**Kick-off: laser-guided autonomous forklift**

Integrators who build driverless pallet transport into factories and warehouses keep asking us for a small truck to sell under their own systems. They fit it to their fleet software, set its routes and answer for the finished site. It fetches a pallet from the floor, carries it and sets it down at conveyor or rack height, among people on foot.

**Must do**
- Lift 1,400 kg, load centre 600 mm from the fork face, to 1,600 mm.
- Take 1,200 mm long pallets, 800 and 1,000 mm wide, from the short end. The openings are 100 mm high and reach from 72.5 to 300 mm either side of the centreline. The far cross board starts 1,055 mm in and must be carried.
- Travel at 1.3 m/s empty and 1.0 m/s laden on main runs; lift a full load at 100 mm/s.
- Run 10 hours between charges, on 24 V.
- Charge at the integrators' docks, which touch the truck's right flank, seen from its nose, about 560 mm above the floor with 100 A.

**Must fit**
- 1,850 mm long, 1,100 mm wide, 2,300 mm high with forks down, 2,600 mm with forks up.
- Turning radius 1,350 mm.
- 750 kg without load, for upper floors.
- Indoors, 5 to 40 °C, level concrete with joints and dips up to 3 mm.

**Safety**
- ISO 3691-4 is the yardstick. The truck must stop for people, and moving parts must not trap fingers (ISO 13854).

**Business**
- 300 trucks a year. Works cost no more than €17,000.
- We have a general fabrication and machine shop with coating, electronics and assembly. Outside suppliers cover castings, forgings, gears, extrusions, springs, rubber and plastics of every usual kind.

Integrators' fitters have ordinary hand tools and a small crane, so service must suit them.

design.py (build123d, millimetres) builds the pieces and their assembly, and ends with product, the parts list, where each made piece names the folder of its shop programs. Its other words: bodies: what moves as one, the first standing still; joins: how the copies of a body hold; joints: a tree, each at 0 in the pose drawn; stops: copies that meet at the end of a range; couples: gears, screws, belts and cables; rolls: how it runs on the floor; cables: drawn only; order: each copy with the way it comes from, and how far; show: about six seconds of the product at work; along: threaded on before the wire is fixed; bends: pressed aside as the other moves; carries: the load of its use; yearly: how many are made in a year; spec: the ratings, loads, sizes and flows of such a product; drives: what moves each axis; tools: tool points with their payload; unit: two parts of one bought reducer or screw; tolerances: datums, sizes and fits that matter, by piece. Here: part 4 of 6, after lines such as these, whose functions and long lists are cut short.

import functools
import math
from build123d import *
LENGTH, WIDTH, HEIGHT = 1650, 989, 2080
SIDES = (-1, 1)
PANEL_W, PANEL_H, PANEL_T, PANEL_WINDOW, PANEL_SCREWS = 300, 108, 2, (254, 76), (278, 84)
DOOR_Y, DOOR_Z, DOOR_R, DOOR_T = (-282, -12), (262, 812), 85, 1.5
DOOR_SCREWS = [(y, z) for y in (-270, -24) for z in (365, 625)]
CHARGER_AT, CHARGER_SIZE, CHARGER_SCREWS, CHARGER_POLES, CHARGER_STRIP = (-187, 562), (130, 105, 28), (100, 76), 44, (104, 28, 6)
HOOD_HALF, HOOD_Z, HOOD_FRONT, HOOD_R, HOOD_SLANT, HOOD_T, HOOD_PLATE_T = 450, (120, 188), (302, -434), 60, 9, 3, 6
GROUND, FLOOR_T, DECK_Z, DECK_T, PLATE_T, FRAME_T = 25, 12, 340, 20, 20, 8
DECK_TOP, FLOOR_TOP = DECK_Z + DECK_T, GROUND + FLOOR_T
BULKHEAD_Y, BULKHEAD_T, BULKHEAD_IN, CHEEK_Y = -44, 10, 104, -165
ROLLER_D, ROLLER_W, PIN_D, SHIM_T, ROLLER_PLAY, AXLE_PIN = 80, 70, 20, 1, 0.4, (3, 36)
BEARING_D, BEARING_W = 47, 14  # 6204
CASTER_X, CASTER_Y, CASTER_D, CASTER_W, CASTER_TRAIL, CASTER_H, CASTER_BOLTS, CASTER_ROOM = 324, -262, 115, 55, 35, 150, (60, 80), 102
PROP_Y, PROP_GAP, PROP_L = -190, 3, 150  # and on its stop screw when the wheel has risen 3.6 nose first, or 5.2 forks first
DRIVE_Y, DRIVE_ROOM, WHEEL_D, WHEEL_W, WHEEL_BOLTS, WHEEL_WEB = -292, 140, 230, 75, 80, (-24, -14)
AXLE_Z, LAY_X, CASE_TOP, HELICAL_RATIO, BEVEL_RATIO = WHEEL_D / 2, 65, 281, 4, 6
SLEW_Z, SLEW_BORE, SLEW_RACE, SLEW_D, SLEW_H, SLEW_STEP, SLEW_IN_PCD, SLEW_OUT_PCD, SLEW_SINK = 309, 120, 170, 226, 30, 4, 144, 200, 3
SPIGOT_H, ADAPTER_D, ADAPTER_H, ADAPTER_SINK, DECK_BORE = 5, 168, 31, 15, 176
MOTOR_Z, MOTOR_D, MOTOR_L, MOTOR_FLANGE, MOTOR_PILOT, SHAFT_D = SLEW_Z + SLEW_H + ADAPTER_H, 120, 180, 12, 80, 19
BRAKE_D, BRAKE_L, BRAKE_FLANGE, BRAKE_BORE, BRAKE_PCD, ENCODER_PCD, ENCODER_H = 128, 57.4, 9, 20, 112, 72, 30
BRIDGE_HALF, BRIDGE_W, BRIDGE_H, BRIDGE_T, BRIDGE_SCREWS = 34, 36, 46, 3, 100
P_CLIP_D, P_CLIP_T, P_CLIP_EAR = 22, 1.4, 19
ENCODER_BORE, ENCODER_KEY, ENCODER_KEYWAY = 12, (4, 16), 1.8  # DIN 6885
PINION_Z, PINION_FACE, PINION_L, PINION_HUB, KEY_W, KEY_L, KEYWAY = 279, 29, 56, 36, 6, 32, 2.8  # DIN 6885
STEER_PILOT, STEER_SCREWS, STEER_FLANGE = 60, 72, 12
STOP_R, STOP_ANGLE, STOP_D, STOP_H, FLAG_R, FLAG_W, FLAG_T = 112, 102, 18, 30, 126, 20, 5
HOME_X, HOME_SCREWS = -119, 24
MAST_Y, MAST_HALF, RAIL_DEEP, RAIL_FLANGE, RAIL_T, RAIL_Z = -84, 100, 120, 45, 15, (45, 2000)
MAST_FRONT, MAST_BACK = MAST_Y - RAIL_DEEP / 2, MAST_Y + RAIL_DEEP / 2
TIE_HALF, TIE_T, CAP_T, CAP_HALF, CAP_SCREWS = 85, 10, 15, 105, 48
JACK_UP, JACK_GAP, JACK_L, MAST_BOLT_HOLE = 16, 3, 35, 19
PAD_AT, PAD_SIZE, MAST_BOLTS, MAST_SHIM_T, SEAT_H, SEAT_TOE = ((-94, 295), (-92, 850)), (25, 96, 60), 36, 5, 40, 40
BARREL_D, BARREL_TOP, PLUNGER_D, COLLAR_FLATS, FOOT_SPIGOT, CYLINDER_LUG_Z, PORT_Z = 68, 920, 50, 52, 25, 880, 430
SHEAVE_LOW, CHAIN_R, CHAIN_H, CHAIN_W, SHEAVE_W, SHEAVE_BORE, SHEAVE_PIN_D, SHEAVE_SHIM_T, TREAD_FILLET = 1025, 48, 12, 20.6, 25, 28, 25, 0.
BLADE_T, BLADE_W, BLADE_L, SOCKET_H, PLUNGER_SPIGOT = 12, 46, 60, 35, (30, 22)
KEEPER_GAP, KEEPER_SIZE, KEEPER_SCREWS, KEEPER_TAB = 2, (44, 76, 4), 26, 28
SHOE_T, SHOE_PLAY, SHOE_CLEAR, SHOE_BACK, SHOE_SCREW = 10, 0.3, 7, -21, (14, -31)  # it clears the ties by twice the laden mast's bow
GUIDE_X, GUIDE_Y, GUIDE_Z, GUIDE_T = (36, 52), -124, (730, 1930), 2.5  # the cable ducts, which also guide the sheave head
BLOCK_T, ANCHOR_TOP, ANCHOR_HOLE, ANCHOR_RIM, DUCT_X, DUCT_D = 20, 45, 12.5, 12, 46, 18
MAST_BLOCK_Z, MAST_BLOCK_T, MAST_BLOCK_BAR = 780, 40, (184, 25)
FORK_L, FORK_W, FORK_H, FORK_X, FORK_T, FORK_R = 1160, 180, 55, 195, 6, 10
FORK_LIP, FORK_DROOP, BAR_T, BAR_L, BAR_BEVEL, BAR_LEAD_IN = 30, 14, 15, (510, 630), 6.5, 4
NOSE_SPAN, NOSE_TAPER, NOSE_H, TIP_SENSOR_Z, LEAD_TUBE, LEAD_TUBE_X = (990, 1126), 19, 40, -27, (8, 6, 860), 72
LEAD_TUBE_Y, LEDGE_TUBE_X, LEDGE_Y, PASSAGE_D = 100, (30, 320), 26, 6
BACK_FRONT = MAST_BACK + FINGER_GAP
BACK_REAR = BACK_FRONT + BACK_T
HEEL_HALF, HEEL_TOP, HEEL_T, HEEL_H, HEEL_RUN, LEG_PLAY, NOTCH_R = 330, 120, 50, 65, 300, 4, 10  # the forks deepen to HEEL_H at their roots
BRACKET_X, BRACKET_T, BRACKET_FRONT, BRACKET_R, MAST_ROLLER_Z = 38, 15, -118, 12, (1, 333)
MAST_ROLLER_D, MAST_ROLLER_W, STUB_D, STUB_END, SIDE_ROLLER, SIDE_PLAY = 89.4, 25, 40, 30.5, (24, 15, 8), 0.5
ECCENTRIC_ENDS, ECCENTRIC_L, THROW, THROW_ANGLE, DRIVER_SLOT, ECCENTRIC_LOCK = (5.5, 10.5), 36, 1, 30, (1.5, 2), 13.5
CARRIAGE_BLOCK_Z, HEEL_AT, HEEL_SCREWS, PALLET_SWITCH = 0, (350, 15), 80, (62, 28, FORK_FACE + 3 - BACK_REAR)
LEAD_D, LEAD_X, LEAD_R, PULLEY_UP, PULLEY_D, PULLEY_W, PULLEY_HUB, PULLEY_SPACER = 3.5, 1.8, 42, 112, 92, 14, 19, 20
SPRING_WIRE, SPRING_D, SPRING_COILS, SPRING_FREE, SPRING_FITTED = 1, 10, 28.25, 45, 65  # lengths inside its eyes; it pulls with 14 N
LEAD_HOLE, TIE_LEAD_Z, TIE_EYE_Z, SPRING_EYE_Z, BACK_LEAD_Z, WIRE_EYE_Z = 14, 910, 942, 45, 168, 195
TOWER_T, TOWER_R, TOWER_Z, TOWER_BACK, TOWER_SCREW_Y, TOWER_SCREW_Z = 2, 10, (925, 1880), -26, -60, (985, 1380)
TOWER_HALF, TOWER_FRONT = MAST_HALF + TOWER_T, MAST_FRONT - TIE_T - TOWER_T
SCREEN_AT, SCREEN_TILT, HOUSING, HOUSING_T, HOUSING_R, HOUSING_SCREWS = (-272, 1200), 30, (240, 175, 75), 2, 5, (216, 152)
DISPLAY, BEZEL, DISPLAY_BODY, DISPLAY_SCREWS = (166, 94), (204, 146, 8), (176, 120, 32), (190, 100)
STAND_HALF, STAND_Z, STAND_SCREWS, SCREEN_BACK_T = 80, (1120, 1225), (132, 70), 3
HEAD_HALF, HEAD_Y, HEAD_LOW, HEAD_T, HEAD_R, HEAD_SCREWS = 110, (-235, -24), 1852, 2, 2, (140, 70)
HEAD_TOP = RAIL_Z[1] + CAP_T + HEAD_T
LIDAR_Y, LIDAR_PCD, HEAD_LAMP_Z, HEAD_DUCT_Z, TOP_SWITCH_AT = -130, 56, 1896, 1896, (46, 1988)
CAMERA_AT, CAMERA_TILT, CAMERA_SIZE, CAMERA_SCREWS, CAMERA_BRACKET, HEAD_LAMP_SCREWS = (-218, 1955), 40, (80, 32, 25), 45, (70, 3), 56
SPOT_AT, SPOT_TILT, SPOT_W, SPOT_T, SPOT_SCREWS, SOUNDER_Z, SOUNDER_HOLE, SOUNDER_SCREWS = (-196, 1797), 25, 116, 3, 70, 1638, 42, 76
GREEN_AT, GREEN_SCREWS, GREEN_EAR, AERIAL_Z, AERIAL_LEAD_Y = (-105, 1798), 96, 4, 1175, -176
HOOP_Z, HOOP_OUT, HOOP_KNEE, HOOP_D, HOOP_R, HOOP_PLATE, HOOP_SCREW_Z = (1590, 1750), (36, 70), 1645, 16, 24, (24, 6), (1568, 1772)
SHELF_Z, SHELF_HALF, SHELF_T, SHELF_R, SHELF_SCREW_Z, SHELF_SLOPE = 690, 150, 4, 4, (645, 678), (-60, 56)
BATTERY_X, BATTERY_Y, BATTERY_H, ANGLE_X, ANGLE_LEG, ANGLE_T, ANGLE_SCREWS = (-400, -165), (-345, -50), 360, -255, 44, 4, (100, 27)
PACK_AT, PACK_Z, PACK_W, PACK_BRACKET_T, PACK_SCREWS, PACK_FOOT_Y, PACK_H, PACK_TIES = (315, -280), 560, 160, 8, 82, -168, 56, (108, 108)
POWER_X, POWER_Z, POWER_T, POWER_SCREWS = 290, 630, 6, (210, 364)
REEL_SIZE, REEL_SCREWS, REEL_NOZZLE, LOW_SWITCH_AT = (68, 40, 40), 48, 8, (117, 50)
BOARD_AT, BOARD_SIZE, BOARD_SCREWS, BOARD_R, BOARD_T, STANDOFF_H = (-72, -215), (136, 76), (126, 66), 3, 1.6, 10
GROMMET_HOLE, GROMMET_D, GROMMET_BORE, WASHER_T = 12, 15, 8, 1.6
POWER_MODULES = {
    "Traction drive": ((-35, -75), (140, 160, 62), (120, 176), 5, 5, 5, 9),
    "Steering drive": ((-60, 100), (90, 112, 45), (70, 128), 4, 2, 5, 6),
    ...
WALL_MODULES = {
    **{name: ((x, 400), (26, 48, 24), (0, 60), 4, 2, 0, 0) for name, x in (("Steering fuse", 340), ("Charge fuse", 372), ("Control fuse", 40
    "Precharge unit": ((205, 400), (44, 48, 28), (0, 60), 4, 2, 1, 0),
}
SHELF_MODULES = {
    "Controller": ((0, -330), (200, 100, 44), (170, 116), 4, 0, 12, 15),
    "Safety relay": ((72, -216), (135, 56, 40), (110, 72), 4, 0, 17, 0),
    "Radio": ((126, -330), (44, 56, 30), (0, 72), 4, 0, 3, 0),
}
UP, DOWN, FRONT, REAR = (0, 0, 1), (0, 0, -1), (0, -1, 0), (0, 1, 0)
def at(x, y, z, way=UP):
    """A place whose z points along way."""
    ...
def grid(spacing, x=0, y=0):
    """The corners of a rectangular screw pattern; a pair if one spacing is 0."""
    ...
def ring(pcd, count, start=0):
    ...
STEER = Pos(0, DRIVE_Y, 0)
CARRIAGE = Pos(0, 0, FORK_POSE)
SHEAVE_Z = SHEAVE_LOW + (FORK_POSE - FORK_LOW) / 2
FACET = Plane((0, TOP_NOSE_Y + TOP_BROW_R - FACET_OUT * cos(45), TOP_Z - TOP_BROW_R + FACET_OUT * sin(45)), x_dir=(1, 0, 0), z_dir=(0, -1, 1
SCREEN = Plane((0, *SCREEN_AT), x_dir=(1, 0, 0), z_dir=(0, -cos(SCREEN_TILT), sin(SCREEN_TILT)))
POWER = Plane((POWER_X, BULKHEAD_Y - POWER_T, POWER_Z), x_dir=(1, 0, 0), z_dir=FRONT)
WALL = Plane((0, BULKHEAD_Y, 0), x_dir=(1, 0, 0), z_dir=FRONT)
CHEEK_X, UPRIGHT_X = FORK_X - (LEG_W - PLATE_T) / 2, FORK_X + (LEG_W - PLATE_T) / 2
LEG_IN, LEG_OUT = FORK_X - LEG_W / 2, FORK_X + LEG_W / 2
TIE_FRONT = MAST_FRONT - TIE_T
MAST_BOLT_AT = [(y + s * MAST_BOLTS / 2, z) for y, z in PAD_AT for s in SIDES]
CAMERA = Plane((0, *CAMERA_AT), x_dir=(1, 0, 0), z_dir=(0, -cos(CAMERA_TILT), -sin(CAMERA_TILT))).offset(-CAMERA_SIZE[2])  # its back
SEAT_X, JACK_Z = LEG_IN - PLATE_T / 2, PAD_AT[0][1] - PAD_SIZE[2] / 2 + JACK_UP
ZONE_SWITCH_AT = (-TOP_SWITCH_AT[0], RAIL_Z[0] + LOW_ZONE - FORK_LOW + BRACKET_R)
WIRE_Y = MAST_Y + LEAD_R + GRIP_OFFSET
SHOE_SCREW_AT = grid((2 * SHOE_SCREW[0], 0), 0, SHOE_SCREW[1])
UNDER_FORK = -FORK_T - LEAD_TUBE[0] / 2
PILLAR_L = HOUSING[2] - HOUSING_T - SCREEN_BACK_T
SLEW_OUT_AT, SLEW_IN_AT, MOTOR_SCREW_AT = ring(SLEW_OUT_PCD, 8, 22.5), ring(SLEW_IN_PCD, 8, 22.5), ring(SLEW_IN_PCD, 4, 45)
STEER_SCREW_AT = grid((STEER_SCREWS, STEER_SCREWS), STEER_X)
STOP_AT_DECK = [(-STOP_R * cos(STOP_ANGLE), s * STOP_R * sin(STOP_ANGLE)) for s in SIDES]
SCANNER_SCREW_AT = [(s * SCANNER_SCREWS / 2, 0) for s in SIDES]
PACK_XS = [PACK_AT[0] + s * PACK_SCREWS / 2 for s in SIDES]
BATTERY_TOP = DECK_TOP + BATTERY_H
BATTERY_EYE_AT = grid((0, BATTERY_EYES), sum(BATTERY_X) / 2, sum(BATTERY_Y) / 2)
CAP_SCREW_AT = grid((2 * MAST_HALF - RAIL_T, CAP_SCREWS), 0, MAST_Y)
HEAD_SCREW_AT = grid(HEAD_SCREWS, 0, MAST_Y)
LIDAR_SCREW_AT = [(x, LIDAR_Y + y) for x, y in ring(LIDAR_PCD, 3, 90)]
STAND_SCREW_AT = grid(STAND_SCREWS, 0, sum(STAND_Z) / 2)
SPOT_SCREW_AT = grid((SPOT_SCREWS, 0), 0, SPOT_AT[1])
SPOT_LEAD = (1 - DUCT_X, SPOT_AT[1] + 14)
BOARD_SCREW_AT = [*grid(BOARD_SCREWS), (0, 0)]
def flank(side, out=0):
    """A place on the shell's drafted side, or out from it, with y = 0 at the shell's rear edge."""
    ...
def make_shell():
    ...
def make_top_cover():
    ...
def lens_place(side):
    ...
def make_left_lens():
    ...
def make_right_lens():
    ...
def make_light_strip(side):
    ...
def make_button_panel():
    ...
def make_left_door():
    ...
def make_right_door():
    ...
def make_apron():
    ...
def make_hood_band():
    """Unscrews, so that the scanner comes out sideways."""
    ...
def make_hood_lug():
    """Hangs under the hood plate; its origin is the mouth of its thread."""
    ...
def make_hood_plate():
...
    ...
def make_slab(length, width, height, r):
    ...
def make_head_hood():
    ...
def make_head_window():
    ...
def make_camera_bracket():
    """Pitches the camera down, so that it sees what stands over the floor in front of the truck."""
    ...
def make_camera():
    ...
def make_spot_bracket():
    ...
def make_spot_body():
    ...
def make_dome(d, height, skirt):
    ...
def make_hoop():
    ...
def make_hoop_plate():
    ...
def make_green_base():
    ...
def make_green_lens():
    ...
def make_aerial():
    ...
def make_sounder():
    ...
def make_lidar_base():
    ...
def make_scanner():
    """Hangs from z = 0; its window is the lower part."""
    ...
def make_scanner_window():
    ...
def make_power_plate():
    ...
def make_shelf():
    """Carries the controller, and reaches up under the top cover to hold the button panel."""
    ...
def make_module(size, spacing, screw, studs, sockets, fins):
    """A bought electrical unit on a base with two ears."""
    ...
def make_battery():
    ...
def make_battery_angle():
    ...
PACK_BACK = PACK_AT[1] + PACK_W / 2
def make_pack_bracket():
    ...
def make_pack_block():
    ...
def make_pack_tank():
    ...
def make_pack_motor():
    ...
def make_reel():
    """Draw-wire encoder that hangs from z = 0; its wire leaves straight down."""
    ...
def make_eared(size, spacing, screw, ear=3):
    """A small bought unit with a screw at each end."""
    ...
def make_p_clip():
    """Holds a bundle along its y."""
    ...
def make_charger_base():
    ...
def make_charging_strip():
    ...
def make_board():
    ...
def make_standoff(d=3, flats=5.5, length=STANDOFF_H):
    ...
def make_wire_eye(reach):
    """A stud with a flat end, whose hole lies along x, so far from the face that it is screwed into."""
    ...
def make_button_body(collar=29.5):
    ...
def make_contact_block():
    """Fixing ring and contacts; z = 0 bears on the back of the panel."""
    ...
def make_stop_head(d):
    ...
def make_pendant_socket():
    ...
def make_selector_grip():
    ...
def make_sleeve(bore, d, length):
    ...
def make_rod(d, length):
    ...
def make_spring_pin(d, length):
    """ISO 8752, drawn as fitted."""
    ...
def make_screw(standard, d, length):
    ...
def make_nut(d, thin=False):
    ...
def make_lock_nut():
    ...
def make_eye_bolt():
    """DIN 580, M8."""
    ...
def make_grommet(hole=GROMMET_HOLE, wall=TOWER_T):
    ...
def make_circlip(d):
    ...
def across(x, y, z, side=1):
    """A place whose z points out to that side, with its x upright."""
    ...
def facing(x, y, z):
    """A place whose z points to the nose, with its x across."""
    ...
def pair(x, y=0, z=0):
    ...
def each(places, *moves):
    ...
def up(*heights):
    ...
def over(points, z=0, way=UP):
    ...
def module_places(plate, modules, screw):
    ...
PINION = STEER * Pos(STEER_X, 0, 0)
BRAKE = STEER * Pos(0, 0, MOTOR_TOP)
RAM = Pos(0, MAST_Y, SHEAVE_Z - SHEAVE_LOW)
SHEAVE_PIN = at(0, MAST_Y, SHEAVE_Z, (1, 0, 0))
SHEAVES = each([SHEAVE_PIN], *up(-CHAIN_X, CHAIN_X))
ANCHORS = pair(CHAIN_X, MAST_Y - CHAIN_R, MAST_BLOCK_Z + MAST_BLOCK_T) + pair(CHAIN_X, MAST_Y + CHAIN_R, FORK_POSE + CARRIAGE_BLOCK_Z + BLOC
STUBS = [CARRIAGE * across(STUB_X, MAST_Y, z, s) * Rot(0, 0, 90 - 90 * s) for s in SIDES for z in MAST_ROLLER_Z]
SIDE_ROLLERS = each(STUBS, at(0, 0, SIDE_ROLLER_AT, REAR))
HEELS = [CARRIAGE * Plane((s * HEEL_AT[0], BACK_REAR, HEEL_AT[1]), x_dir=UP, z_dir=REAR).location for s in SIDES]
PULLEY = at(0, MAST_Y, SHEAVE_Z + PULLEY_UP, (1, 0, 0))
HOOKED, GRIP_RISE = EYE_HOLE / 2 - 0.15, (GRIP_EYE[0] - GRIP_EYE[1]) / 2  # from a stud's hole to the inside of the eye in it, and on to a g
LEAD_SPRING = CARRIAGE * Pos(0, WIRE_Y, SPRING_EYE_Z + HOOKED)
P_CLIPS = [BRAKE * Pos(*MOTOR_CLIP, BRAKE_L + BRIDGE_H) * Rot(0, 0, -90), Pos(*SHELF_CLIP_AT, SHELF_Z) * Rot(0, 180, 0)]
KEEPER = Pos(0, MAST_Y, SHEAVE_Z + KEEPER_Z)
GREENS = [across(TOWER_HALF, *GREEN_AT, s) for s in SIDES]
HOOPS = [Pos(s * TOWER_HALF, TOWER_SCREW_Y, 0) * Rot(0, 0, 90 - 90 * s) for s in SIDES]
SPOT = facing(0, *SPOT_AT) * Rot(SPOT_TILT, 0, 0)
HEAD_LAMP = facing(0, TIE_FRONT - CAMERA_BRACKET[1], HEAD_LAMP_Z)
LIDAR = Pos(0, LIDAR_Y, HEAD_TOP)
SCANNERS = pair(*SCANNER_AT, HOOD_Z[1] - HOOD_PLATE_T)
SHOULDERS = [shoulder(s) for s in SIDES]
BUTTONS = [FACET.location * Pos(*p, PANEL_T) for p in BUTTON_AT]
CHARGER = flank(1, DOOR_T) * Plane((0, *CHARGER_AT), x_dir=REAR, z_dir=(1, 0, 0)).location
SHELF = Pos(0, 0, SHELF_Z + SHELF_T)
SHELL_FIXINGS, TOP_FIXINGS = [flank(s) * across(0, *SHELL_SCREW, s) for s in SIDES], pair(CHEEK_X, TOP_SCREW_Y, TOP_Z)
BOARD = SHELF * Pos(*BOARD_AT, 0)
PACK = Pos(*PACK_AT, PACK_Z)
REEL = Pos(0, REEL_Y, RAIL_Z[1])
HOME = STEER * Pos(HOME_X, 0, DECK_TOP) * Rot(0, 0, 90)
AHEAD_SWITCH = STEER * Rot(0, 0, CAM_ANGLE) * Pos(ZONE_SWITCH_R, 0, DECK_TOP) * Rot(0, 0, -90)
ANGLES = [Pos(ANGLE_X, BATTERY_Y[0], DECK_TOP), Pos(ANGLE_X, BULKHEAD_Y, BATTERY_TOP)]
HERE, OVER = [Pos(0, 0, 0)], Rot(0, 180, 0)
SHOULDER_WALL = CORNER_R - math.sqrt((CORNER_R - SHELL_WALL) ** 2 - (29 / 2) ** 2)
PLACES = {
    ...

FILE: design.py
    "Gearbox layshaft": [STEER * Pos(LAY_X, 0, 0)],
    "Gearbox output": [STEER * AXLE],
    "Drive wheel rim": [STEER * AXLE],
    "Drive wheel tyre": [STEER * AXLE],
    "Wheel bolt, thread lock": each([STEER * AXLE], *over(ring(WHEEL_BOLTS, 5), WHEEL_WEB[0], DOWN)),
    "Ring gear": [STEER * Pos(0, 0, CASE_TOP)],
    "Slewing inner ring": [STEER * Pos(0, 0, SLEW_Z)],
    "Slewing outer ring": [STEER * Pos(0, 0, SLEW_Z + SLEW_STEP)],
    "Motor adapter": [STEER * Pos(0, 0, SLEW_Z + SLEW_H)],
    "Gearbox screw": each([STEER], *over(SLEW_IN_AT, MOTOR_Z - ADAPTER_SINK)),
    "Slewing screw": each([STEER], *over(SLEW_OUT_AT, DECK_TOP)),
    "Traction stator": [STEER * Pos(0, 0, MOTOR_Z)],
    "Traction rotor": [STEER * Pos(0, 0, MOTOR_Z)],
    "Shaft key": [STEER * key_place(MOTOR_KEY_Z), PINION * key_place(STEER_KEY_Z)],
    "Input screw, thread lock": [STEER * at(0, 0, INPUT_SCREW_Z, DOWN)],
    "Steering cam": [STEER * Pos(0, 0, MOTOR_Z + MOTOR_FLANGE)],
    "Motor screw": each([STEER], *over([p for p in MOTOR_SCREW_AT if p[0] > 0], MOTOR_Z + MOTOR_FLANGE + FLAG_T)),
    "Steering flag": [STEER * Pos(0, 0, MOTOR_Z + MOTOR_FLANGE)],
    "Flag screw": each([STEER], *over([p for p in MOTOR_SCREW_AT if p[0] < 0], MOTOR_Z + MOTOR_FLANGE + FLAG_T)),
    "Brake body": [BRAKE],
    "Brake disc": [BRAKE * Pos(0, 0, BRAKE_FLANGE)],
    "Brake screw": each([BRAKE], *over(BRAKE_SCREW_AT, BRAKE_L)),
    "Traction encoder body": [BRAKE * Pos(0, 0, BRAKE_L)],
    "Traction encoder hub": [BRAKE * Pos(0, 0, BRAKE_L)],
    "Encoder key": [STEER * Pos(0, 0, MOTOR_Z) * ENCODER_KEY_AT],
    "Encoder set screw, thread lock": [BRAKE * at(12, 0, BRAKE_L + ENCODER_H + 5, (1, 0, 0))],
    "Encoder screw": each([BRAKE], *over(ENCODER_SCREW_AT, BRAKE_L + 2)),
    "Cable bridge": [BRAKE * Pos(0, 0, BRAKE_L)],
    "Bridge screw": each([BRAKE], *over(BRIDGE_SCREW_AT, BRAKE_L + BRIDGE_T)),
    "P-clip": P_CLIPS,
    "P-clip screw": each(P_CLIPS, Pos(P_CLIP_EAR, 0, 2 * P_CLIP_T + 0.2)),
    "Steering motor case": [PINION * Pos(0, 0, DECK_TOP)],
    "Steering motor output": [PINION],
    "Steering pinion": [PINION * Pos(0, 0, PINION_Z)],
    "Pinion washer": [PINION * Pos(0, 0, PINION_Z - 2)],
    "Pinion screw, thread lock": [PINION * at(0, 0, PINION_Z - 2, DOWN)],
    "Steering motor screw": each([STEER], *over(STEER_SCREW_AT, DECK_TOP + STEER_FLANGE)),
    "Steering stop": each([STEER], *over(STOP_AT_DECK, DECK_TOP)),
    "Stop screw": each([STEER], *over(STOP_AT_DECK, DECK_TOP + STOP_H)),
    "Home switch": [HOME],
    "Home switch screw": each([HOME], *over(grid((HOME_SCREWS, 0)), 3)),
    "Steering zone switch": [AHEAD_SWITCH],
    "Zone switch screw": each([AHEAD_SWITCH], *over(grid((HOME_SCREWS, 0)), 3)),
    "Left rail": [Pos(0, MAST_Y, 0)],
    "Right rail": [Pos(0, MAST_Y, 0)],
    "Mast foot": [Pos(0, MAST_Y, GROUND)],
    "Foot tie": [Pos(0, MAST_FRONT, 0)],
    "Anchor tie": [Pos(0, MAST_FRONT, 0)],
    "Screen tie": [Pos(0, MAST_FRONT, 0)],
    "Head tie": [Pos(0, MAST_FRONT, 0)],
    "Cable duct": [Pos(0, 0, sum(GUIDE_Z) / 2) * OVER, Pos(0, 0, sum(GUIDE_Z) / 2)],
    "Mast pad": [Pos(s * (MAST_HALF + PAD_SIZE[0] / 2), y, z) for s in SIDES for y, z in PAD_AT],
    "Mast shim": [Pos(s * (LEG_IN - MAST_SHIM_T / 2), y, z) for y, z in PAD_AT for s in SIDES],
    "Mast block": [Pos(0, MAST_Y - CHAIN_R, MAST_BLOCK_Z)],
    "Mast bolt": [across(LEG_IN + PLATE_T, y, z, s) for s in SIDES for y, z in MAST_BOLT_AT],
    "Jack screw": [facing(s * SEAT_X, PAD_AT[0][0] - PAD_SIZE[1] / 2 - JACK_L, JACK_Z) for s in SIDES],
    "Jack nut": [facing(s * SEAT_X, CHEEK_Y, JACK_Z) for s in SIDES],
    "Mast cap": up(RAIL_Z[1]),
    "Cap screw": over(CAP_SCREW_AT, RAIL_Z[1] + CAP_T),
    "Cylinder barrel": [Pos(0, MAST_Y, 0)],
    "Cylinder plunger": [RAM],
    "Cylinder screw": [facing(0, TIE_FRONT, CYLINDER_LUG_Z)],
    "Head socket": [RAM * Pos(0, 0, PLUNGER_TOP)],
    "Head blade": [Pos(0, MAST_Y, SHEAVE_Z)],
    "Socket set screw, thread lock": [RAM * facing(0, -PLUNGER_SPIGOT[0] / 2 - 12 + 0.025, PLUNGER_TOP + PLUNGER_SPIGOT[1] / 2)],
    "Sheave pin": [SHEAVE_PIN],
    "Sheave": SHEAVES,
    "Sheave bearing": each(SHEAVES, *up(-10)),
    "Sheave shim": each(SHEAVES, *up(-SHEAVE_W / 2 - SHEAVE_SHIM_T, SHEAVE_W / 2)),
    "Sheave circlip": [across(SHEAVE_CLIP_X + 0.05, MAST_Y, SHEAVE_Z, s) for s in SIDES],
    "Chain keeper": [KEEPER],
    "Keeper screw": each([KEEPER], *over(grid((0, KEEPER_SCREWS)), KEEPER_SIZE[2])),
    "Guide shoe": each([KEEPER], *up(KEEPER_SIZE[2])),
    "Shoe washer": each([KEEPER], *over(SHOE_SCREW_AT, KEEPER_SIZE[2] + SHOE_T)),
    "Shoe screw": each([KEEPER], *over(SHOE_SCREW_AT, KEEPER_SIZE[2] + SHOE_T + 1)),
    "Lead pulley wheel": [PULLEY],
    "Lead pulley hub": each([PULLEY], *up(-PULLEY_W / 2)),
    "Pulley spacer": each([PULLEY], *up(PULLEY_W / 2)),
    "Pulley screw, thread lock": [PULLEY * at(0, 0, -PULLEY_W / 2, DOWN)],
    "Chain anchor": ANCHORS,
    "Anchor nut": each(ANCHORS[:2], *up(0), Pos(0, 0, -MAST_BLOCK_T) * OVER) + each(ANCHORS[2:], *up(0), Pos(0, 0, -BLOCK_T) * OVER),
    "Carriage plate": [CARRIAGE * Pos(0, BACK_REAR, 0)],
    "Heel plate": [CARRIAGE],
    "Roller bracket": each([CARRIAGE], *pair(BRACKET_X + BRACKET_T / 2)),
    "Carriage block": [CARRIAGE * Pos(0, MAST_Y + CHAIN_R, CARRIAGE_BLOCK_Z)],
    "Stub axle": STUBS,
    "Mast roller inner ring": each(STUBS, *up(STUB_SHOULDER)),
    "Mast roller outer ring": each(STUBS, *up(STUB_SHOULDER + MAST_ROLLER_W / 2)),
    "Roller circlip": each(STUBS, *up(STUB_SHOULDER + MAST_ROLLER_W + 0.15)),
    "Side roller": SIDE_ROLLERS,
    "Side roller pin": each(STUBS, ECCENTRIC),
    "Eccentric set screw, thread lock": each(STUBS, Pos(ECCENTRIC.position) * Pos(0, ECCENTRIC_LOCK, ECCENTRIC_ENDS[1] / 2 + 5 - 0.015)),
    "Fork": each([CARRIAGE], *pair(FORK_X)),
    "Fork bar": each(each([CARRIAGE], *pair(FORK_X)), *pair(FORK_W / 2 - FORK_T - BAR_T / 2)),
    "Fork nose": each([CARRIAGE], *pair(FORK_X)),
    "Lead tube": [CARRIAGE * at(s * (FORK_X + LEAD_TUBE_X), LEAD_TUBE_Y, UNDER_FORK, REAR) for s in SIDES],
    "Ledge tube": [CARRIAGE * across(LEDGE_TUBE_X[0], LEDGE_Y, HEEL_TOP + LEAD_TUBE[0] / 2, s) for s in SIDES],
    "Tip sensor": [CARRIAGE * at(s * FORK_X, NOSE_SPAN[1] - 53, TIP_SENSOR_Z, REAR) for s in SIDES],
    "Tip sensor nut": [CARRIAGE * at(s * FORK_X, NOSE_SPAN[1], TIP_SENSOR_Z, REAR) for s in SIDES],
    "Pallet switch": HEELS,
    "Pallet switch screw": each(HEELS, *over(grid((HEEL_SCREWS, 0)), 3)),
    "Wire eye": [CARRIAGE * facing(0, BACK_FRONT, z) for z in (WIRE_EYE_Z, SPRING_EYE_Z)],
    "Lead eye": [Plane((0, MAST_FRONT, TIE_EYE_Z), x_dir=(1, 0, 0), z_dir=REAR).location],
    "Lead spring": [LEAD_SPRING],

    "Lead grip": [Pos(0, 2 * MAST_Y - WIRE_Y, TIE_EYE_Z + HOOKED + GRIP_RISE) * Rot(0, 0, 180), LEAD_SPRING * Pos(0, 0, SPRING_FITTED + GRIP_RISE)],
    "Lead grommet": [facing(0, TIE_FRONT, TIE_LEAD_Z), CARRIAGE * facing(0, BACK_FRONT, BACK_LEAD_Z)],
    "Height encoder": [REEL],
    "Height encoder screw": each([REEL], *over(grid((REEL_SCREWS, 0)), CAP_T)),
    "Limit switch": [facing(LOW_SWITCH_AT[0], BACK_FRONT - 3, LOW_SWITCH_AT[1]), facing(TOP_SWITCH_AT[0], BRACKET_FRONT - 3, TOP_SWITCH_AT[1])],
    "Height zone switch": [facing(ZONE_SWITCH_AT[0], BRACKET_FRONT - 3, ZONE_SWITCH_AT[1])],
    "Limit switch nut": [at(LOW_SWITCH_AT[0], BULKHEAD_Y + BULKHEAD_T, LOW_SWITCH_AT[1], REAR), *[facing(x, TIE_FRONT, z) for x, z in (TOP_SWITCH_AT, ZONE_SWITCH_AT)]],
    "Pack bracket": [Pos(PACK_AT[0], 0, 0)],
    "Power pack block": [PACK],
    "Power pack tank": [PACK],
    "Power pack motor": [PACK * Pos(0, 0, PACK_H)],
    "Pack tie screw": each([PACK], *over(grid(PACK_TIES), PACK_H + 10)),
    "Pack screw": [at(x, PACK_BACK + PACK_BRACKET_T, PACK_Z + 28, REAR) for x in PACK_XS] + [at(x, PACK_FOOT_Y, DECK_TOP + PACK_BRACKET_T) for x in PACK_XS],
    "Battery": up(DECK_TOP),
    "Battery eye": over(BATTERY_EYE_AT, BATTERY_TOP),
    "Battery angle": ANGLES,
    "Battery screw": each(ANGLES, *[p for x, _ in grid((ANGLE_SCREWS[0], 0)) for p in (at(x, -ANGLE_SCREWS[1], ANGLE_T), facing(x, -ANGLE_T, ANGLE_SCREWS[1]))]),
    "Power plate": [POWER.location],
    "Power plate screw": each([POWER.location], *over(grid(POWER_SCREWS))),
    "Traction drive": [POWER.location * Pos(POWER_MODULES["Traction drive"][0])],
    "Steering drive": [POWER.location * Pos(POWER_MODULES["Steering drive"][0])],
    "Main contactor": [POWER.location * Pos(POWER_MODULES["Main contactor"][0])],
    "Charge contactor": [POWER.location * Pos(POWER_MODULES["Charge contactor"][0])],
    "Converter": [POWER.location * Pos(POWER_MODULES["Converter"][0])],
    "Main fuse": [POWER.location * Pos(POWER_MODULES["Main fuse"][0])],
    "Module screw M5": module_places(POWER.location, POWER_MODULES, 5),
    "Module screw M4": module_places(POWER.location, POWER_MODULES, 4),
    "Steering fuse": [WALL.location * Pos(WALL_MODULES["Steering fuse"][0])],
    "Control fuse": [WALL.location * Pos(WALL_MODULES["Control fuse"][0])],
    "Charge fuse": [WALL.location * Pos(WALL_MODULES["Charge fuse"][0])],
    "Precharge unit": [WALL.location * Pos(WALL_MODULES["Precharge unit"][0])],
    "Fuse screw": module_places(WALL.location, WALL_MODULES, 4),
    "Shelf": HERE,
    "Shelf screw": [facing(s * CHEEK_X, CHEEK_Y - SHELF_T, z) for s in SIDES for z in SHELF_SCREW_Z],
    "Controller": [SHELF * Pos(SHELF_MODULES["Controller"][0])],
    "Safety relay": [SHELF * Pos(SHELF_MODULES["Safety relay"][0])],
    "Radio": [SHELF * Pos(SHELF_MODULES["Radio"][0])],
    "Controller screw": module_places(SHELF, SHELF_MODULES, 4),
    "Interface board": [BOARD * Pos(0, 0, STANDOFF_H)],
    "Standoff": each([BOARD], *over(BOARD_SCREW_AT)),
    "Board screw": each([BOARD], *over(BOARD_SCREW_AT, STANDOFF_H + BOARD_T)),
    "Tower cover": HERE,
    "Tower screw": [across(TOWER_HALF, TOWER_SCREW_Y, z, s) for s in SIDES for z in TOWER_SCREW_Z],
    "Grommet": [facing(SPOT_LEAD[0], TOWER_FRONT, SPOT_LEAD[1]), *[across(STAND_HALF, AERIAL_LEAD_Y, AERIAL_Z, s) for s in SIDES]],
    "Sounder": [Plane((0, TIE_FRONT, SOUNDER_Z), x_dir=UP, z_dir=REAR).location],
    "Sounder screw": [facing(x, TOWER_FRONT, z) for x, z in grid((0, SOUNDER_SCREWS), 0, SOUNDER_Z)],
    "Hoop": each(HOOPS, Pos(HOOP_PLATE[1], 0, 0)),
    "Hoop plate": HOOPS,
    "Hoop screw": [across(TOWER_HALF + HOOP_PLATE[1], TOWER_SCREW_Y, z, s) for s in SIDES for z in HOOP_SCREW_Z],
    "Green lamp base": GREENS,
    "Green lamp lens": each(GREENS, *up(14)),
    "Green lamp screw": each(GREENS, *over(grid((GREEN_SCREWS, 0)), GREEN_EAR)),
    "Aerial": [across(TOWER_HALF, TOWER_SCREW_Y, AERIAL_Z, s) * Rot(0, 0, 180) for s in SIDES],
    "Screen stand": HERE,
    "Screen back": [SCREEN.location],
    "Housing standoff": each([SCREEN.location], *over(grid(HOUSING_SCREWS), SCREEN_BACK_T - HOUSING[2])),
    "Stand screw": [facing(x, TOWER_FRONT - TOWER_T, z) for x, z in STAND_SCREW_AT],
    "Screen housing": [SCREEN.location],
    "Touch screen body": [SCREEN.location],
    "Touch screen glass": [SCREEN.location * Pos(0, 0, BEZEL[2] - 2)],
    "Screen screw": each([SCREEN.location], *over(grid(DISPLAY_SCREWS), -HOUSING_T, DOWN)),
    "Housing screw": each([SCREEN.location], *over(grid(HOUSING_SCREWS))),
    "Spot bracket": HERE,
    "Spot bracket screw": [facing(x, TOWER_FRONT - SPOT_T, z) for x, z in SPOT_SCREW_AT],
    "Spot lamp body": [SPOT],
    "Spot lamp lens": [SPOT * Pos(0, 0, 18)],
    "Spot lamp screw": [across(SPOT_W / 2 + SPOT_T, *SPOT_AT, s) for s in SIDES],
    "Camera bracket": HERE,
    "Depth camera": [CAMERA.location],
    "Head lamp": [HEAD_LAMP],
    "Camera screw": each([CAMERA.location], *over(grid((CAMERA_SCREWS, 0)), -CAMERA_BRACKET[1], DOWN)),
    "Head lamp screw": each([HEAD_LAMP], *over(grid((HEAD_LAMP_SCREWS, 0)), 3)),
    "Head hood": HERE,
    "Head window": [Pos(0, HEAD_Y[0] + HEAD_T, 0)],
    "Hood screw": over(HEAD_SCREW_AT, HEAD_TOP),
    "Navigation lidar base": [LIDAR],
    "Navigation lidar window": [LIDAR * Pos(0, 0, 18)],
    "Lidar screw": over(LIDAR_SCREW_AT, HEAD_TOP + 4),
    "Obstacle scanner body": SCANNERS,
    "Obstacle scanner window": each(SCANNERS, *up(-54)),
    "Scanner screw": each(SCANNERS, *over(SCANNER_SCREW_AT, HOOD_PLATE_T)),
    "Shell": HERE,
    "Shell screw": each(SHELL_FIXINGS, *up(WASHER_T)),
    "Left lens": [lens_place(-1)],
    "Right lens": [lens_place(1)],
    "Left light strip": [lens_place(-1)],
    "Right light strip": [lens_place(1)],
    "Top cover": HERE,
    "Top cover screw": each(TOP_FIXINGS, *up(WASHER_T)),
    "Cover washer": SHELL_FIXINGS + TOP_FIXINGS,
    "Button panel": [FACET.location],
    "Panel screw": each([FACET.location], *over(grid(PANEL_SCREWS), PANEL_T)),
    "Emergency stop body": BUTTONS[:1],
    "Emergency stop head": each(BUTTONS[:1], *up(8)),
    "Side emergency stop body": SHOULDERS,
    "Side emergency stop head": each(SHOULDERS, *up(8)),
    "Reset button body": [BUTTONS[1], BUTTONS[6]],
    "Reset button cap": each([BUTTONS[1], BUTTONS[6]], *up(8)),
    "Start button body": [BUTTONS[2]],
    "Start button cap": each([BUTTONS[2]], *up(8)),
    "Key switch body": BUTTONS[3:5],
    "Key switch key": each(BUTTONS[3:5], *up(8)),
    "Pendant socket": [BUTTONS[5]],
    "Contact block": each(BUTTONS, *up(-PANEL_T)) + each(SHOULDERS, *up(-SHOULDER_WALL)),
    "Left door": [flank(-1, DOOR_T / 2)],
    "Right door": [flank(1, DOOR_T / 2)],
    "Door screw": [flank(s, DOOR_T) * across(0, y, z, s) for s in SIDES for y, z in DOOR_SCREWS],
    "Charging block": [CHARGER],
    "Charging strip": each([CHARGER], *over(grid((0, CHARGER_POLES)), CHARGER_SIZE[2] - 2)),
    "Charging nut": each([CHARGER], *over(grid((0, CHARGER_POLES)), 0, DOWN)),
    "Charging block screw": each([CHARGER], *over(grid(CHARGER_SCREWS), -DOOR_T, DOWN)),
}


def placed(piece, name):
    return [place * piece for place in PLACES[name]]


if __name__ == "__main__":
    assembly = Compound(children=[
        *placed(make_floor_plate(), "Floor plate"),  # Floor plate
        *placed(make_cheek(), "Cheek"),  # Cheek
        *placed(make_cross_tie(), "Cross tie"),  # Cross tie
        *placed(make_upright(), "Upright"),  # Upright
        *placed(make_leg_strap(), "Leg strap"),  # Leg strap
        *placed(make_leg_nose(), "Leg nose"),  # Leg nose
        *placed(make_left_bulkhead(), "Left bulkhead"),  # Left bulkhead
        *placed(make_right_bulkhead(), "Right bulkhead"),  # Right bulkhead
        *placed(make_drive_plate(), "Drive plate"),  # Drive plate
        *placed(make_screw("ISO4762", 10, 35), "Drive plate screw"),  # Drive plate screw
        *placed(make_bearer(), "Bearer"),  # Bearer
        *placed(make_mast_seat(), "Mast seat"),  # Mast seat
        *placed(make_left_deck(), "Left deck"),  # Left deck
        *placed(make_right_deck(), "Right deck"),  # Right deck
        *placed(make_adjuster_boss(), "Adjuster boss"),  # Adjuster boss
        *placed(make_side_frame(), "Side frame"),  # Side frame
        *placed(make_post(), "Post"),  # Post
        *placed(make_pivot_lug(), "Pivot lug"),  # Pivot lug
        *placed(make_hood_plate(), "Hood plate"),  # Hood plate
        *placed(make_hood_band(), "Hood band"),  # Hood band
        *placed(make_hood_lug(), "Hood lug"),  # Hood lug
        *placed(make_screw("ISO7380", 6, 12), "Hood band screw"),  # Hood band screw
        *placed(make_bumper_rail(), "Bumper rail"),  # Bumper rail
        *placed(make_bumper_tab(), "Bumper tab"),  # Bumper tab
        *placed(make_screw("ISO4017", 10, 35), "Bumper bolt"),  # Bumper bolt
        *placed(make_bumper(), "Bumper edge"),  # Bumper edge
        *placed(make_apron(), "Apron"),  # Apron
        *placed(make_screw("ISO7380", 6, 12), "Apron screw"),  # Apron screw
        *placed(make_heel_guard(), "Heel guard"),  # Heel guard
        *placed(make_screw("ISO4762", 8, 20), "Guard screw"),  # Guard screw
        *placed(make_rocker(), "Rocker"),  # Rocker
        *placed(make_roller_axle(), "Roller axle"),  # Roller axle
        *placed(make_spring_pin(*AXLE_PIN), "Axle spring pin"),  # Axle spring pin
        *placed(make_load_roller(), "Load roller hub"),  # Load roller hub
        *placed(make_tyre(ROLLER_D, 60, ROLLER_W, 3), "Load roller tyre"),  # Load roller tyre
        *placed(make_sleeve(PIN_D, 28.6, BEARING_W), "Roller bearing inner ring"),  # Roller bearing inner ring
        *placed(make_sleeve(29.2, BEARING_D, BEARING_W), "Roller bearing outer ring"),  # Roller bearing outer ring
        *placed(make_sleeve(PIN_D + 0.1, 28, SHIM_T), "Roller shim"),  # Roller shim
        *placed(make_rocker_pin(), "Rocker pin"),  # Rocker pin
        *placed(make_screw("ISO4026", 8, 16), "Rocker set screw, thread lock"),  # Rocker set screw, thread lock
        *placed(make_caster_arm(), "Caster arm"),  # Caster arm
        *placed(make_arm_bush(), "Arm bush"),  # Arm bush
        *placed(make_arm_pin(), "Arm pin"),  # Arm pin
        *placed(make_circlip(PIN_D), "Arm circlip"),  # Arm circlip
        *placed(make_caster_plate(), "Caster plate"),  # Caster plate
        *placed(make_caster_fork(), "Caster fork"),  # Caster fork
        *placed(make_tyre(90, 15.1, CASTER_W, 0.5), "Caster hub"),  # Caster hub
        *placed(make_tyre(CASTER_D, 90, CASTER_W, 5), "Caster tyre"),  # Caster tyre
        *placed(make_screw("ISO4762", 8, 30), "Caster screw"),  # Caster screw
        *placed(make_lock_nut(), "Caster nut"),  # Caster nut
        *placed(make_buffer(), "Caster buffer"),  # Caster buffer
        *placed(make_adjuster(), "Adjusting screw"),  # Adjusting screw
        *placed(make_nut(16), "Adjusting nut"),  # Adjusting nut
        *placed(make_screw("ISO4017", 16, PROP_L), "Arm stop screw"),  # Arm stop screw
        *placed(make_gear_case(), "Gearbox case"),  # Gearbox case
        *placed(make_gear_input(), "Gearbox input"),  # Gearbox input
        *placed(make_gear_layshaft(), "Gearbox layshaft"),  # Gearbox layshaft
        *placed(make_gear_output(), "Gearbox output"),  # Gearbox output
        *placed(make_wheel_rim(), "Drive wheel rim"),  # Drive wheel rim
        *placed(make_tyre(WHEEL_D, 180, WHEEL_W, 8), "Drive wheel tyre"),  # Drive wheel tyre
        *placed(make_screw("ISO4017", 10, 20), "Wheel bolt, thread lock"),  # Wheel bolt, thread lock
        *placed(make_ring_gear(), "Ring gear"),  # Ring gear
        *placed(make_slewing_inner(), "Slewing inner ring"),  # Slewing inner ring
        *placed(make_slewing_outer(), "Slewing outer ring"),  # Slewing outer ring
        *placed(make_motor_adapter(), "Motor adapter"),  # Motor adapter
        *placed(make_screw("ISO4762", 10, 90), "Gearbox screw"),  # Gearbox screw
        *placed(make_screw("ISO4762", 10, 45), "Slewing screw"),  # Slewing screw
        *placed(make_motor_stator(), "Traction stator"),  # Traction stator
        *placed(make_motor_rotor(), "Traction rotor"),  # Traction rotor
        *placed(make_key(), "Shaft key"),  # Shaft key
        *placed(make_screw("ISO4762", 6, 40), "Input screw, thread lock"),  # Input screw, thread lock
        *placed(make_steering_cam(), "Steering cam"),  # Steering cam
        *placed(make_screw("ISO4762", 8, 30), "Motor screw"),  # Motor screw
        *placed(make_steering_flag(), "Steering flag"),  # Steering flag
        *placed(make_screw("ISO4762", 8, 30), "Flag screw"),  # Flag screw
        *placed(make_brake_body(), "Brake body"),  # Brake body
        *placed(make_brake_disc(), "Brake disc"),  # Brake disc
        *placed(make_screw("ISO4762", 6, 70), "Brake screw"),  # Brake screw
        *placed(make_encoder_body(), "Traction encoder body"),  # Traction encoder body
        *placed(make_encoder_hub(), "Traction encoder hub"),  # Traction encoder hub
        *placed(make_key(*ENCODER_KEY), "Encoder key"),  # Encoder key
        *placed(make_screw("ISO4026", 4, 6), "Encoder set screw, thread lock"),  # Encoder set screw, thread lock
        *placed(make_screw("ISO4762", 4, 8), "Encoder screw"),  # Encoder screw
        *placed(make_cable_bridge(), "Cable bridge"),  # Cable bridge
        *placed(make_screw("ISO4762", 4, 10), "Bridge screw"),  # Bridge screw
        *placed(make_p_clip(), "P-clip"),  # P-clip
        *placed(make_screw("ISO7380", 5, 8), "P-clip screw"),  # P-clip screw
        *placed(make_steering_case(), "Steering motor case"),  # Steering motor case
        *placed(make_steering_output(), "Steering motor output"),  # Steering motor output
        *placed(make_pinion(), "Steering pinion"),  # Steering pinion
        *placed(make_sleeve(6.6, 24, 2), "Pinion washer"),  # Pinion washer
        *placed(make_screw("ISO4762", 6, 16), "Pinion screw, thread lock"),  # Pinion screw, thread lock
        *placed(make_screw("ISO4762", 6, 30), "Steering motor screw"),  # Steering motor screw
        *placed(make_sleeve(10.5, STOP_D, STOP_H), "Steering stop"),  # Steering stop
        *placed(make_screw("ISO4762", 10, 45), "Stop screw"),  # Stop screw
        *placed(make_eared((14, 18, 20), HOME_SCREWS, 4), "Home switch"),  # Home switch
        *placed(make_screw("ISO4762", 4, 14), "Home switch screw"),  # Home switch screw
        *placed(make_eared((14, 18, 20), HOME_SCREWS, 4), "Steering zone switch"),  # Steering zone switch
        *placed(make_screw("ISO4762", 4, 14), "Zone switch screw"),  # Zone switch screw
        *placed(make_left_rail(), "Left rail"),  # Left rail
        *placed(make_right_rail(), "Right rail"),  # Right rail
        *placed(make_mast_foot(), "Mast foot"),  # Mast foot
        *placed(make_foot_tie(), "Foot tie"),  # Foot tie
        *placed(make_anchor_tie(), "Anchor tie"),  # Anchor tie
        *placed(make_screen_tie(), "Screen tie"),  # Screen tie
        *placed(make_head_tie(), "Head tie"),  # Head tie
        *placed(make_cable_duct(), "Cable duct"),  # Cable duct
        *placed(make_mast_pad(), "Mast pad"),  # Mast pad
        *placed(make_mast_shim(), "Mast shim"),  # Mast shim
        *placed(make_mast_block(), "Mast block"),  # Mast block
        *placed(make_screw("ISO4017", 16, 45), "Mast bolt"),  # Mast bolt
        *placed(make_screw("ISO4017", 10, JACK_L), "Jack screw"),  # Jack screw
        *placed(make_nut(10), "Jack nut"),  # Jack nut
        *placed(make_mast_cap(), "Mast cap"),  # Mast cap
        *placed(make_screw("ISO10642", 8, 30), "Cap screw"),  # Cap screw
        *placed(make_barrel(), "Cylinder barrel"),  # Cylinder barrel
        *placed(make_plunger(), "Cylinder plunger"),  # Cylinder plunger
        *placed(make_screw("ISO4762", 10, 25), "Cylinder screw"),  # Cylinder screw
        *placed(make_head_socket(), "Head socket"),  # Head socket
        *placed(make_head_blade(), "Head blade"),  # Head blade
        *placed(make_screw("ISO4026", 8, 12), "Socket set screw, thread lock"),  # Socket set screw, thread lock
        *placed(make_sheave_pin(), "Sheave pin"),  # Sheave pin
        *placed(make_sheave(), "Sheave"),  # Sheave
        *placed(make_sleeve(SHEAVE_PIN_D, SHEAVE_BORE, 20), "Sheave bearing"),  # Sheave bearing
        *placed(make_sleeve(SHEAVE_PIN_D + 0.1, 35, SHEAVE_SHIM_T), "Sheave shim"),  # Sheave shim
        *placed(make_circlip(SHEAVE_PIN_D), "Sheave circlip"),  # Sheave circlip
        *placed(make_chain_keeper(), "Chain keeper"),  # Chain keeper
        *placed(make_screw("ISO7380", 6, 16), "Keeper screw"),  # Keeper screw
        *placed(make_guide_shoe(), "Guide shoe"),  # Guide shoe
        *placed(make_sleeve(5.3, 10, 1), "Shoe washer"),  # Shoe washer
        *placed(make_screw("ISO4762", 5, 16), "Shoe screw"),  # Shoe screw
        *placed(make_lead_pulley(), "Lead pulley wheel"),  # Lead pulley wheel
        *placed(make_sleeve(6.05, PULLEY_HUB, PULLEY_W), "Lead pulley hub"),  # Lead pulley hub
        *placed(make_sleeve(6.4, 12, PULLEY_SPACER), "Pulley spacer"),  # Pulley spacer
        *placed(make_screw("ISO4762", 6, 40), "Pulley screw, thread lock"),  # Pulley screw, thread lock
        *placed(make_chain_anchor(), "Chain anchor"),  # Chain anchor
        *placed(make_nut(12), "Anchor nut"),  # Anchor nut
        *placed(make_carriage_plate(), "Carriage plate"),  # Carriage plate
        *placed(make_heel_plate(), "Heel plate"),  # Heel plate
        *placed(make_roller_bracket(), "Roller bracket"),  # Roller bracket
        *placed(make_carriage_block(), "Carriage block"),  # Carriage block
        *placed(make_stub_axle(), "Stub axle"),  # Stub axle
        *placed(make_sleeve(STUB_D, 56, MAST_ROLLER_W), "Mast roller inner ring"),  # Mast roller inner ring
        *placed(make_tyre(MAST_ROLLER_D, 56.1, MAST_ROLLER_W, 1.5), "Mast roller outer ring"),  # Mast roller outer ring
        *placed(make_circlip(STUB_D), "Roller circlip"),  # Roller circlip
        *placed(make_tyre(SIDE_ROLLER[0], SIDE_ROLLER[2] + 0.05, SIDE_ROLLER[1], 0.5), "Side roller"),  # Side roller
        *placed(make_side_roller_pin(), "Side roller pin"),  # Side roller pin
        *placed(make_screw("ISO4026", 5, 5), "Eccentric set screw, thread lock"),  # Eccentric set screw, thread lock
        *placed(make_fork(), "Fork"),  # Fork
        *placed(make_fork_bar(), "Fork bar"),  # Fork bar
        *placed(make_fork_nose(), "Fork nose"),  # Fork nose
        *placed(make_lead_tube(), "Lead tube"),  # Lead tube
        *placed(make_ledge_tube(), "Ledge tube"),  # Ledge tube
        *placed(make_rod(18, 60), "Tip sensor"),  # Tip sensor
        *placed(make_nut(18, thin=True), "Tip sensor nut"),  # Tip sensor nut
        *placed(make_eared(PALLET_SWITCH, HEEL_SCREWS, 5), "Pallet switch"),  # Pallet switch
        *placed(make_screw("ISO4762", 5, 12), "Pallet switch screw"),  # Pallet switch screw
        *placed(make_wire_eye(BACK_FRONT - WIRE_Y), "Wire eye"),  # Wire eye
        *placed(make_wire_eye(MAST_BACK - WIRE_Y), "Lead eye"),  # Lead eye
        *placed(make_lead_spring(), "Lead spring"),  # Lead spring
        *placed(make_lead_grip(), "Lead grip"),  # Lead grip
        *placed(make_grommet(LEAD_HOLE, TIE_T), "Lead grommet"),  # Lead grommet
        *placed(make_reel(), "Height encoder"),  # Height encoder
        *placed(make_screw("ISO10642", 4, 25), "Height encoder screw"),  # Height encoder screw
        *placed(make_rod(12, 45), "Limit switch"),  # Limit switch
        *placed(make_rod(12, 45), "Height zone switch"),  # Height zone switch
        *placed(make_nut(12, thin=True), "Limit switch nut"),  # Limit switch nut
        *placed(make_pack_bracket(), "Pack bracket"),  # Pack bracket
        *placed(make_pack_block(), "Power pack block"),  # Power pack block
        *placed(make_pack_tank(), "Power pack tank"),  # Power pack tank
        *placed(make_pack_motor(), "Power pack motor"),  # Power pack motor
        *placed(make_screw("ISO4762", 6, 80), "Pack tie screw"),  # Pack tie screw
        *placed(make_screw("ISO4762", 10, 20), "Pack screw"),  # Pack screw
        *placed(make_battery(), "Battery"),  # Battery
        *placed(make_eye_bolt(), "Battery eye"),  # Battery eye
        *placed(make_battery_angle(), "Battery angle"),  # Battery angle
        *placed(make_screw("ISO4762", 8, 14), "Battery screw"),  # Battery screw
        *placed(make_power_plate(), "Power plate"),  # Power plate
        *placed(make_screw("ISO4762", 6, 14), "Power plate screw"),  # Power plate screw
        *placed(make_module(*POWER_MODULES["Traction drive"][1:]), "Traction drive"),  # Traction drive
        *placed(make_module(*POWER_MODULES["Steering drive"][1:]), "Steering drive"),  # Steering drive
        *placed(make_module(*POWER_MODULES["Main contactor"][1:]), "Main contactor"),  # Main contactor
        *placed(make_module(*POWER_MODULES["Charge contactor"][1:]), "Charge contactor"),  # Charge contactor
        *placed(make_module(*POWER_MODULES["Converter"][1:]), "Converter"),  # Converter
        *placed(make_module(*POWER_MODULES["Main fuse"][1:]), "Main fuse"),  # Main fuse
        *placed(make_screw("ISO4762", 5, 8), "Module screw M5"),  # Module screw M5
        *placed(make_screw("ISO4762", 4, 8), "Module screw M4"),  # Module screw M4
        *placed(make_module(*WALL_MODULES["Steering fuse"][1:]), "Steering fuse"),  # Steering fuse
        *placed(make_module(*WALL_MODULES["Control fuse"][1:]), "Control fuse"),  # Control fuse
        *placed(make_module(*WALL_MODULES["Charge fuse"][1:]), "Charge fuse"),  # Charge fuse
        *placed(make_module(*WALL_MODULES["Precharge unit"][1:]), "Precharge unit"),  # Precharge unit
        *placed(make_screw("ISO4762", 4, 8), "Fuse screw"),  # Fuse screw
        *placed(make_shelf(), "Shelf"),  # Shelf
        *placed(make_screw("ISO4762", 6, 14), "Shelf screw"),  # Shelf screw
        *placed(make_module(*SHELF_MODULES["Controller"][1:]), "Controller"),  # Controller
        *placed(make_module(*SHELF_MODULES["Safety relay"][1:]), "Safety relay"),  # Safety relay
        *placed(make_module(*SHELF_MODULES["Radio"][1:]), "Radio"),  # Radio
        *placed(make_screw("ISO4762", 4, 8), "Controller screw"),  # Controller screw
        *placed(make_board(), "Interface board"),  # Interface board
        *placed(make_standoff(), "Standoff"),  # Standoff
        *placed(make_screw("ISO4762", 3, 6), "Board screw"),  # Board screw
        *placed(make_tower_cover(), "Tower cover"),  # Tower cover
        *placed(make_screw("ISO7380", 6, 12), "Tower screw"),  # Tower screw
        *placed(make_grommet(), "Grommet"),  # Grommet
        *placed(make_sounder(), "Sounder"),  # Sounder
        *placed(make_screw("ISO7380", 4, 8), "Sounder screw"),  # Sounder screw
        *placed(make_hoop(), "Hoop"),  # Hoop
        *placed(make_hoop_plate(), "Hoop plate"),  # Hoop plate
        *placed(make_screw("ISO7380", 6, 16), "Hoop screw"),  # Hoop screw
        *placed(make_green_base(), "Green lamp base"),  # Green lamp base
        *placed(make_green_lens(), "Green lamp lens"),  # Green lamp lens
        *placed(make_screw("ISO7380", 6, 16), "Green lamp screw"),  # Green lamp screw
        *placed(make_aerial(), "Aerial"),  # Aerial
        *placed(make_screen_stand(), "Screen stand"),  # Screen stand
        *placed(make_screen_back(), "Screen back"),  # Screen back
        *placed(make_standoff(4, 7, PILLAR_L), "Housing standoff"),  # Housing standoff
        *placed(make_screw("ISO7380", 6, 12), "Stand screw"),  # Stand screw
        *placed(make_screen_housing(), "Screen housing"),  # Screen housing
        *placed(make_screen_body(), "Touch screen body"),  # Touch screen body
        *placed(make_slab(*DISPLAY, 1.5, 0.5), "Touch screen glass"),  # Touch screen glass
        *placed(make_screw("ISO4762", 4, 8), "Screen screw"),  # Screen screw
        *placed(make_screw("ISO7380", 4, 8), "Housing screw"),  # Housing screw
        *placed(make_spot_bracket(), "Spot bracket"),  # Spot bracket
        *placed(make_screw("ISO7380", 6, 12), "Spot bracket screw"),  # Spot bracket screw
        *placed(make_spot_body(), "Spot lamp body"),  # Spot lamp body
        *placed(make_dome(54, 11, 4), "Spot lamp lens"),  # Spot lamp lens
        *placed(make_screw("ISO7380", 6, 12), "Spot lamp screw"),  # Spot lamp screw
        *placed(make_camera_bracket(), "Camera bracket"),  # Camera bracket
        *placed(make_camera(), "Depth camera"),  # Depth camera
        *placed(make_eared((40, 22, 40), HEAD_LAMP_SCREWS, 4), "Head lamp"),  # Head lamp
        *placed(make_screw("ISO4762", 4, 8), "Camera screw"),  # Camera screw
        *placed(make_screw("ISO4762", 4, 14), "Head lamp screw"),  # Head lamp screw
        *placed(make_head_hood(), "Head hood"),  # Head hood
        *placed(make_head_window(), "Head window"),  # Head window
        *placed(make_screw("ISO7380", 5, 12), "Hood screw"),  # Hood screw
        *placed(make_lidar_base(), "Navigation lidar base"),  # Navigation lidar base
        *placed(make_dome(44, HEIGHT - HEAD_TOP - 18, 41), "Navigation lidar window"),  # Navigation lidar window
        *placed(make_screw("ISO4762", 4, 16), "Lidar screw"),  # Lidar screw
        *placed(make_scanner(), "Obstacle scanner body"),  # Obstacle scanner body
        *placed(make_scanner_window(), "Obstacle scanner window"),  # Obstacle scanner window
        *placed(make_screw("ISO7380", 4, 12), "Scanner screw"),  # Scanner screw
        *placed(make_shell(), "Shell"),  # Shell
        *placed(make_screw("ISO7380", 6, 16), "Shell screw"),  # Shell screw
        *placed(make_left_lens(), "Left lens"),  # Left lens
        *placed(make_right_lens(), "Right lens"),  # Right lens
        *placed(make_light_strip(-1), "Left light strip"),  # Left light strip
        *placed(make_light_strip(1), "Right light strip"),  # Right light strip
        *placed(make_top_cover(), "Top cover"),  # Top cover
        *placed(make_screw("ISO7380", 6, 16), "Top cover screw"),  # Top cover screw
        *placed(make_sleeve(6.4, 18, WASHER_T), "Cover washer"),  # Cover washer
        *placed(make_button_panel(), "Button panel"),  # Button panel
        *placed(make_screw("ISO7380", 4, 10), "Panel screw"),  # Panel screw
        *placed(make_button_body(52), "Emergency stop body"),  # Emergency stop body
        *placed(make_stop_head(40), "Emergency stop head"),  # Emergency stop head
        *placed(make_button_body(), "Side emergency stop body"),  # Side emergency stop body
        *placed(make_stop_head(30), "Side emergency stop head"),  # Side emergency stop head
        *placed(make_button_body(), "Reset button body"),  # Reset button body
        *placed(make_dome(24, 4, 2.5), "Reset button cap"),  # Reset button cap
        *placed(make_button_body(), "Start button body"),  # Start button body
        *placed(make_dome(24, 4, 2.5), "Start button cap"),  # Start button cap
        *placed(make_button_body(), "Key switch body"),  # Key switch body
        *placed(make_selector_grip(), "Key switch key"),  # Key switch key
        *placed(make_pendant_socket(), "Pendant socket"),  # Pendant socket

        *placed(make_contact_block(), "Contact block"),  # Contact block
        *placed(make_left_door(), "Left door"),  # Left door
        *placed(make_right_door(), "Right door"),  # Right door
        *placed(make_screw("ISO7380", 6, 12), "Door screw"),  # Door screw
        *placed(make_charger_base(), "Charging block"),  # Charging block
        *placed(make_charging_strip(), "Charging strip"),  # Charging strip
        *placed(make_nut(8), "Charging nut"),  # Charging nut
        *placed(make_screw("ISO7380", 6, 12), "Charging block screw"),  # Charging block screw
    ])

# ---------------------------------------------------------------- the product
S355, S235, DC01, C45, CRMO = "structural steel S355", "mild steel S235", "steel DC01", "steel C45", "alloy steel 42CrMo4"
BLACK, SILVER, DOOR_GREY, TYRE = "#15151c paint", "#737887 paint", "#55585f paint", "#a0482a rubber"
CASTER = "swivel castor 115 x 55, polyurethane, 400 kg, plate 82 x 102"
GEARBOX = "vertical drive gearbox 24:1, helical and spiral bevel, taper roller bearings, lip seals, 300 N m running, 450 N m in an emergency stop"
SLEWING = "four-point slewing ring bearing 120 x 226 x 34, sealed"
MOTOR = "servo motor 24 V 1250 W, 3000 rpm, 4 N m, 12 N m peak"
BRAKE_UNIT = "spring-applied brake 16 N m, 24 V, bore 20, 128 x 57.4, with steel flange"
ENCODER = "hollow-shaft safety encoder 58 mm, sin/cos 1024 periods, SIL 2, PL d, bore 12 with keyway"
STEERING = "servo gear motor 24 V 165 W, 2000 rpm, planetary gearbox 40:1, absolute encoder"
CYLINDER = "single-acting hydraulic cylinder 50 x 765, 250 bar, with rod seal, wiper and burst valve"
MAST_ROLLER = "mast roller bearing 40 x 89.4 x 25, full complement, sealed"
LEAD_PULLEY = "nylon cable pulley 92 x 14 with a flat groove, on sealed ball bearings, bore 6"
PACK_UNIT = "hydraulic power pack 24 V 3 kW, 10 L/min, 200 bar, 3 L tank, CANopen speed controller, check, relief, holding and flow-regulated proportional lowering valves"
SCANNER = "safety-related laser scanner 270 degrees, 24 V 4 W, Ethernet, switching outputs for its protective fields"
STOP_40, STOP_30 = (f"emergency stop button with a low {d} mm mushroom, for a 22 mm hole, latching" for d in (40, 30))
BATTERY_THREADS = [((BATTERY_Y[0], ANGLE_SCREWS[1]), (BATTERY_Y[0] + 15, ANGLE_SCREWS[1])), ((BULKHEAD_Y - ANGLE_SCREWS[1], BATTERY_H), (BULKHEAD_Y - ANGLE_SCREWS[1], BATTERY_H - 15))]
